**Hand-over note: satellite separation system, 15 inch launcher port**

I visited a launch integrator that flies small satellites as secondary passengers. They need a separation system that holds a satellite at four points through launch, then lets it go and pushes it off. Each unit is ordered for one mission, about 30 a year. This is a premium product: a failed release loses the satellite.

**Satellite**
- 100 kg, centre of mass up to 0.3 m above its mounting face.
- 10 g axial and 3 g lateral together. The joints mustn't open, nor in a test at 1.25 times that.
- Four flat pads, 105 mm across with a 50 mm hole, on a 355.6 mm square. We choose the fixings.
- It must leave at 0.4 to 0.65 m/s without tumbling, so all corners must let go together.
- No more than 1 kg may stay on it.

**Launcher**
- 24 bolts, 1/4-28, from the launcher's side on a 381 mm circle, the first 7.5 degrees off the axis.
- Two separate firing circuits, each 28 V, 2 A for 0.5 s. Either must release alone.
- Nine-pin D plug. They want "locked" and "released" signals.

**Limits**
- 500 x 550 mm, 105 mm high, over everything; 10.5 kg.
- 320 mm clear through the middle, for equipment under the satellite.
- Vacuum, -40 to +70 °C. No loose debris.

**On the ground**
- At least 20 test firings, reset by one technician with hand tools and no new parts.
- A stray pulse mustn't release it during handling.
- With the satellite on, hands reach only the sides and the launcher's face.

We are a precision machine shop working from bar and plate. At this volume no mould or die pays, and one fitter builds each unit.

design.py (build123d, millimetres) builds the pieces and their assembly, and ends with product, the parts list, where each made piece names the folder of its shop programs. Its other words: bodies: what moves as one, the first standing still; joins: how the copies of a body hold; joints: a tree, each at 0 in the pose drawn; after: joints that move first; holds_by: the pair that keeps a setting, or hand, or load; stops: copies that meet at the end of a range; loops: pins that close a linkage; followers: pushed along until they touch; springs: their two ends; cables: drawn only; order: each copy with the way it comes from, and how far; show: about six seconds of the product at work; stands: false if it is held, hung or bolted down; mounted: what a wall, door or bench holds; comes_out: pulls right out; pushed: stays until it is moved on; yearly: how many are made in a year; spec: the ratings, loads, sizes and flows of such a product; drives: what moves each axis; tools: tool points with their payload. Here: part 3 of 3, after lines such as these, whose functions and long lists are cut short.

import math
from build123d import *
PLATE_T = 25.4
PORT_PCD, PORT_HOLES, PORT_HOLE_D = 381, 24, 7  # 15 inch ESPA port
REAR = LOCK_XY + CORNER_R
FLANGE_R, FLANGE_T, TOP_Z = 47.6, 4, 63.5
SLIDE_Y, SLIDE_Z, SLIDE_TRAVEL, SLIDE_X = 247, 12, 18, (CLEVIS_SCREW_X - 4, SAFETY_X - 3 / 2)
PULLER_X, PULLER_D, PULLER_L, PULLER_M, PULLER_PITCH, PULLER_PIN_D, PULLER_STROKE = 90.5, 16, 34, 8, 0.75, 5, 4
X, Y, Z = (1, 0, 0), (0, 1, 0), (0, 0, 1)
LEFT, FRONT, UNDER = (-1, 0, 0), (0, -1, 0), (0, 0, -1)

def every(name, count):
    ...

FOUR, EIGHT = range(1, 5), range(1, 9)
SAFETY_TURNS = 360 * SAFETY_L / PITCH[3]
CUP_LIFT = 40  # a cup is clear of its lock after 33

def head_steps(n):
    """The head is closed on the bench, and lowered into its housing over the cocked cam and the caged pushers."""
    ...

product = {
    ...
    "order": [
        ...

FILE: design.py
        {"put": every("Crank screw", 2), "from": Z, "travel": 15},
        {"put": ["Drive link-1"], "from": UNDER, "travel": 25},
        {"put": every("Thrust washer", 2), "from": UNDER, "travel": 20},
        {"put": every("Long pivot", 2), "from": Y, "travel": 25},
        {"put": ["Cross link-1"], "from": Z, "travel": 25},
        {"put": every("Short pivot", 2), "from": Y, "travel": 20},
        # A hand pushes the clevis back with 80 N until the trigger pin drops in; the cross link only turns the right rod, as the plunger springs come later.
        {"put": ["Safety screw-1"], "from": Z, "travel": 35},
        *[step for n in FOUR for step in head_steps(n)],
        {"put": every("Draw washer", 12), "from": UNDER, "travel": 30},
        {"put": every("Draw screw", 12), "from": UNDER, "travel": 60},
        # The satellite is bolted to the cups with the draw screws eased; they are tightened in turn, in three rounds, and the forks come out.
        # To reset, with the cups left on the satellite: cage the pushers, ease the draw screws one turn, lower the satellite, cock, fit the safety screw, tighten.
        {"put": ["Cover-1"], "from": Z, "travel": 20},
        {"put": every("Cover screw", 4), "from": Z, "travel": 20},
    ],
    "show": [
        {"move": {"safety": SAFETY_TURNS}, "seconds": 1},
        {"move": {"trigger": PULLER_STROKE}, "seconds": 1},
        {"move": {"release": SLIDE_TRAVEL}, "seconds": 1.5},
        {"move": {f"cup {n}": CUP_LIFT for n in FOUR}, "seconds": 2.5},
    ],
    "stands": False,
    "mounted": ["Base plate-1"],  # by the launcher's 24 bolts
    "spec": {
        "size": [2 * REAR, None, PLATE_T + TOP_Z + 3],
        "grams": 9300,
        "volts": 28,
        "watts": 56,  # one circuit, for 0.5 s
        "mates": [["Base plate-1", f"PCD {PORT_PCD}"]],
        # 100 kg at 10 g axial and 3 g lateral: the pull on the worst lock, and each lock's shear
        "loads": [{"on": f"Flanged cup-{n}", "newtons": newtons, "way": way} for n in FOUR for newtons, way in ((4200, Z), (740, X))],
    },
}
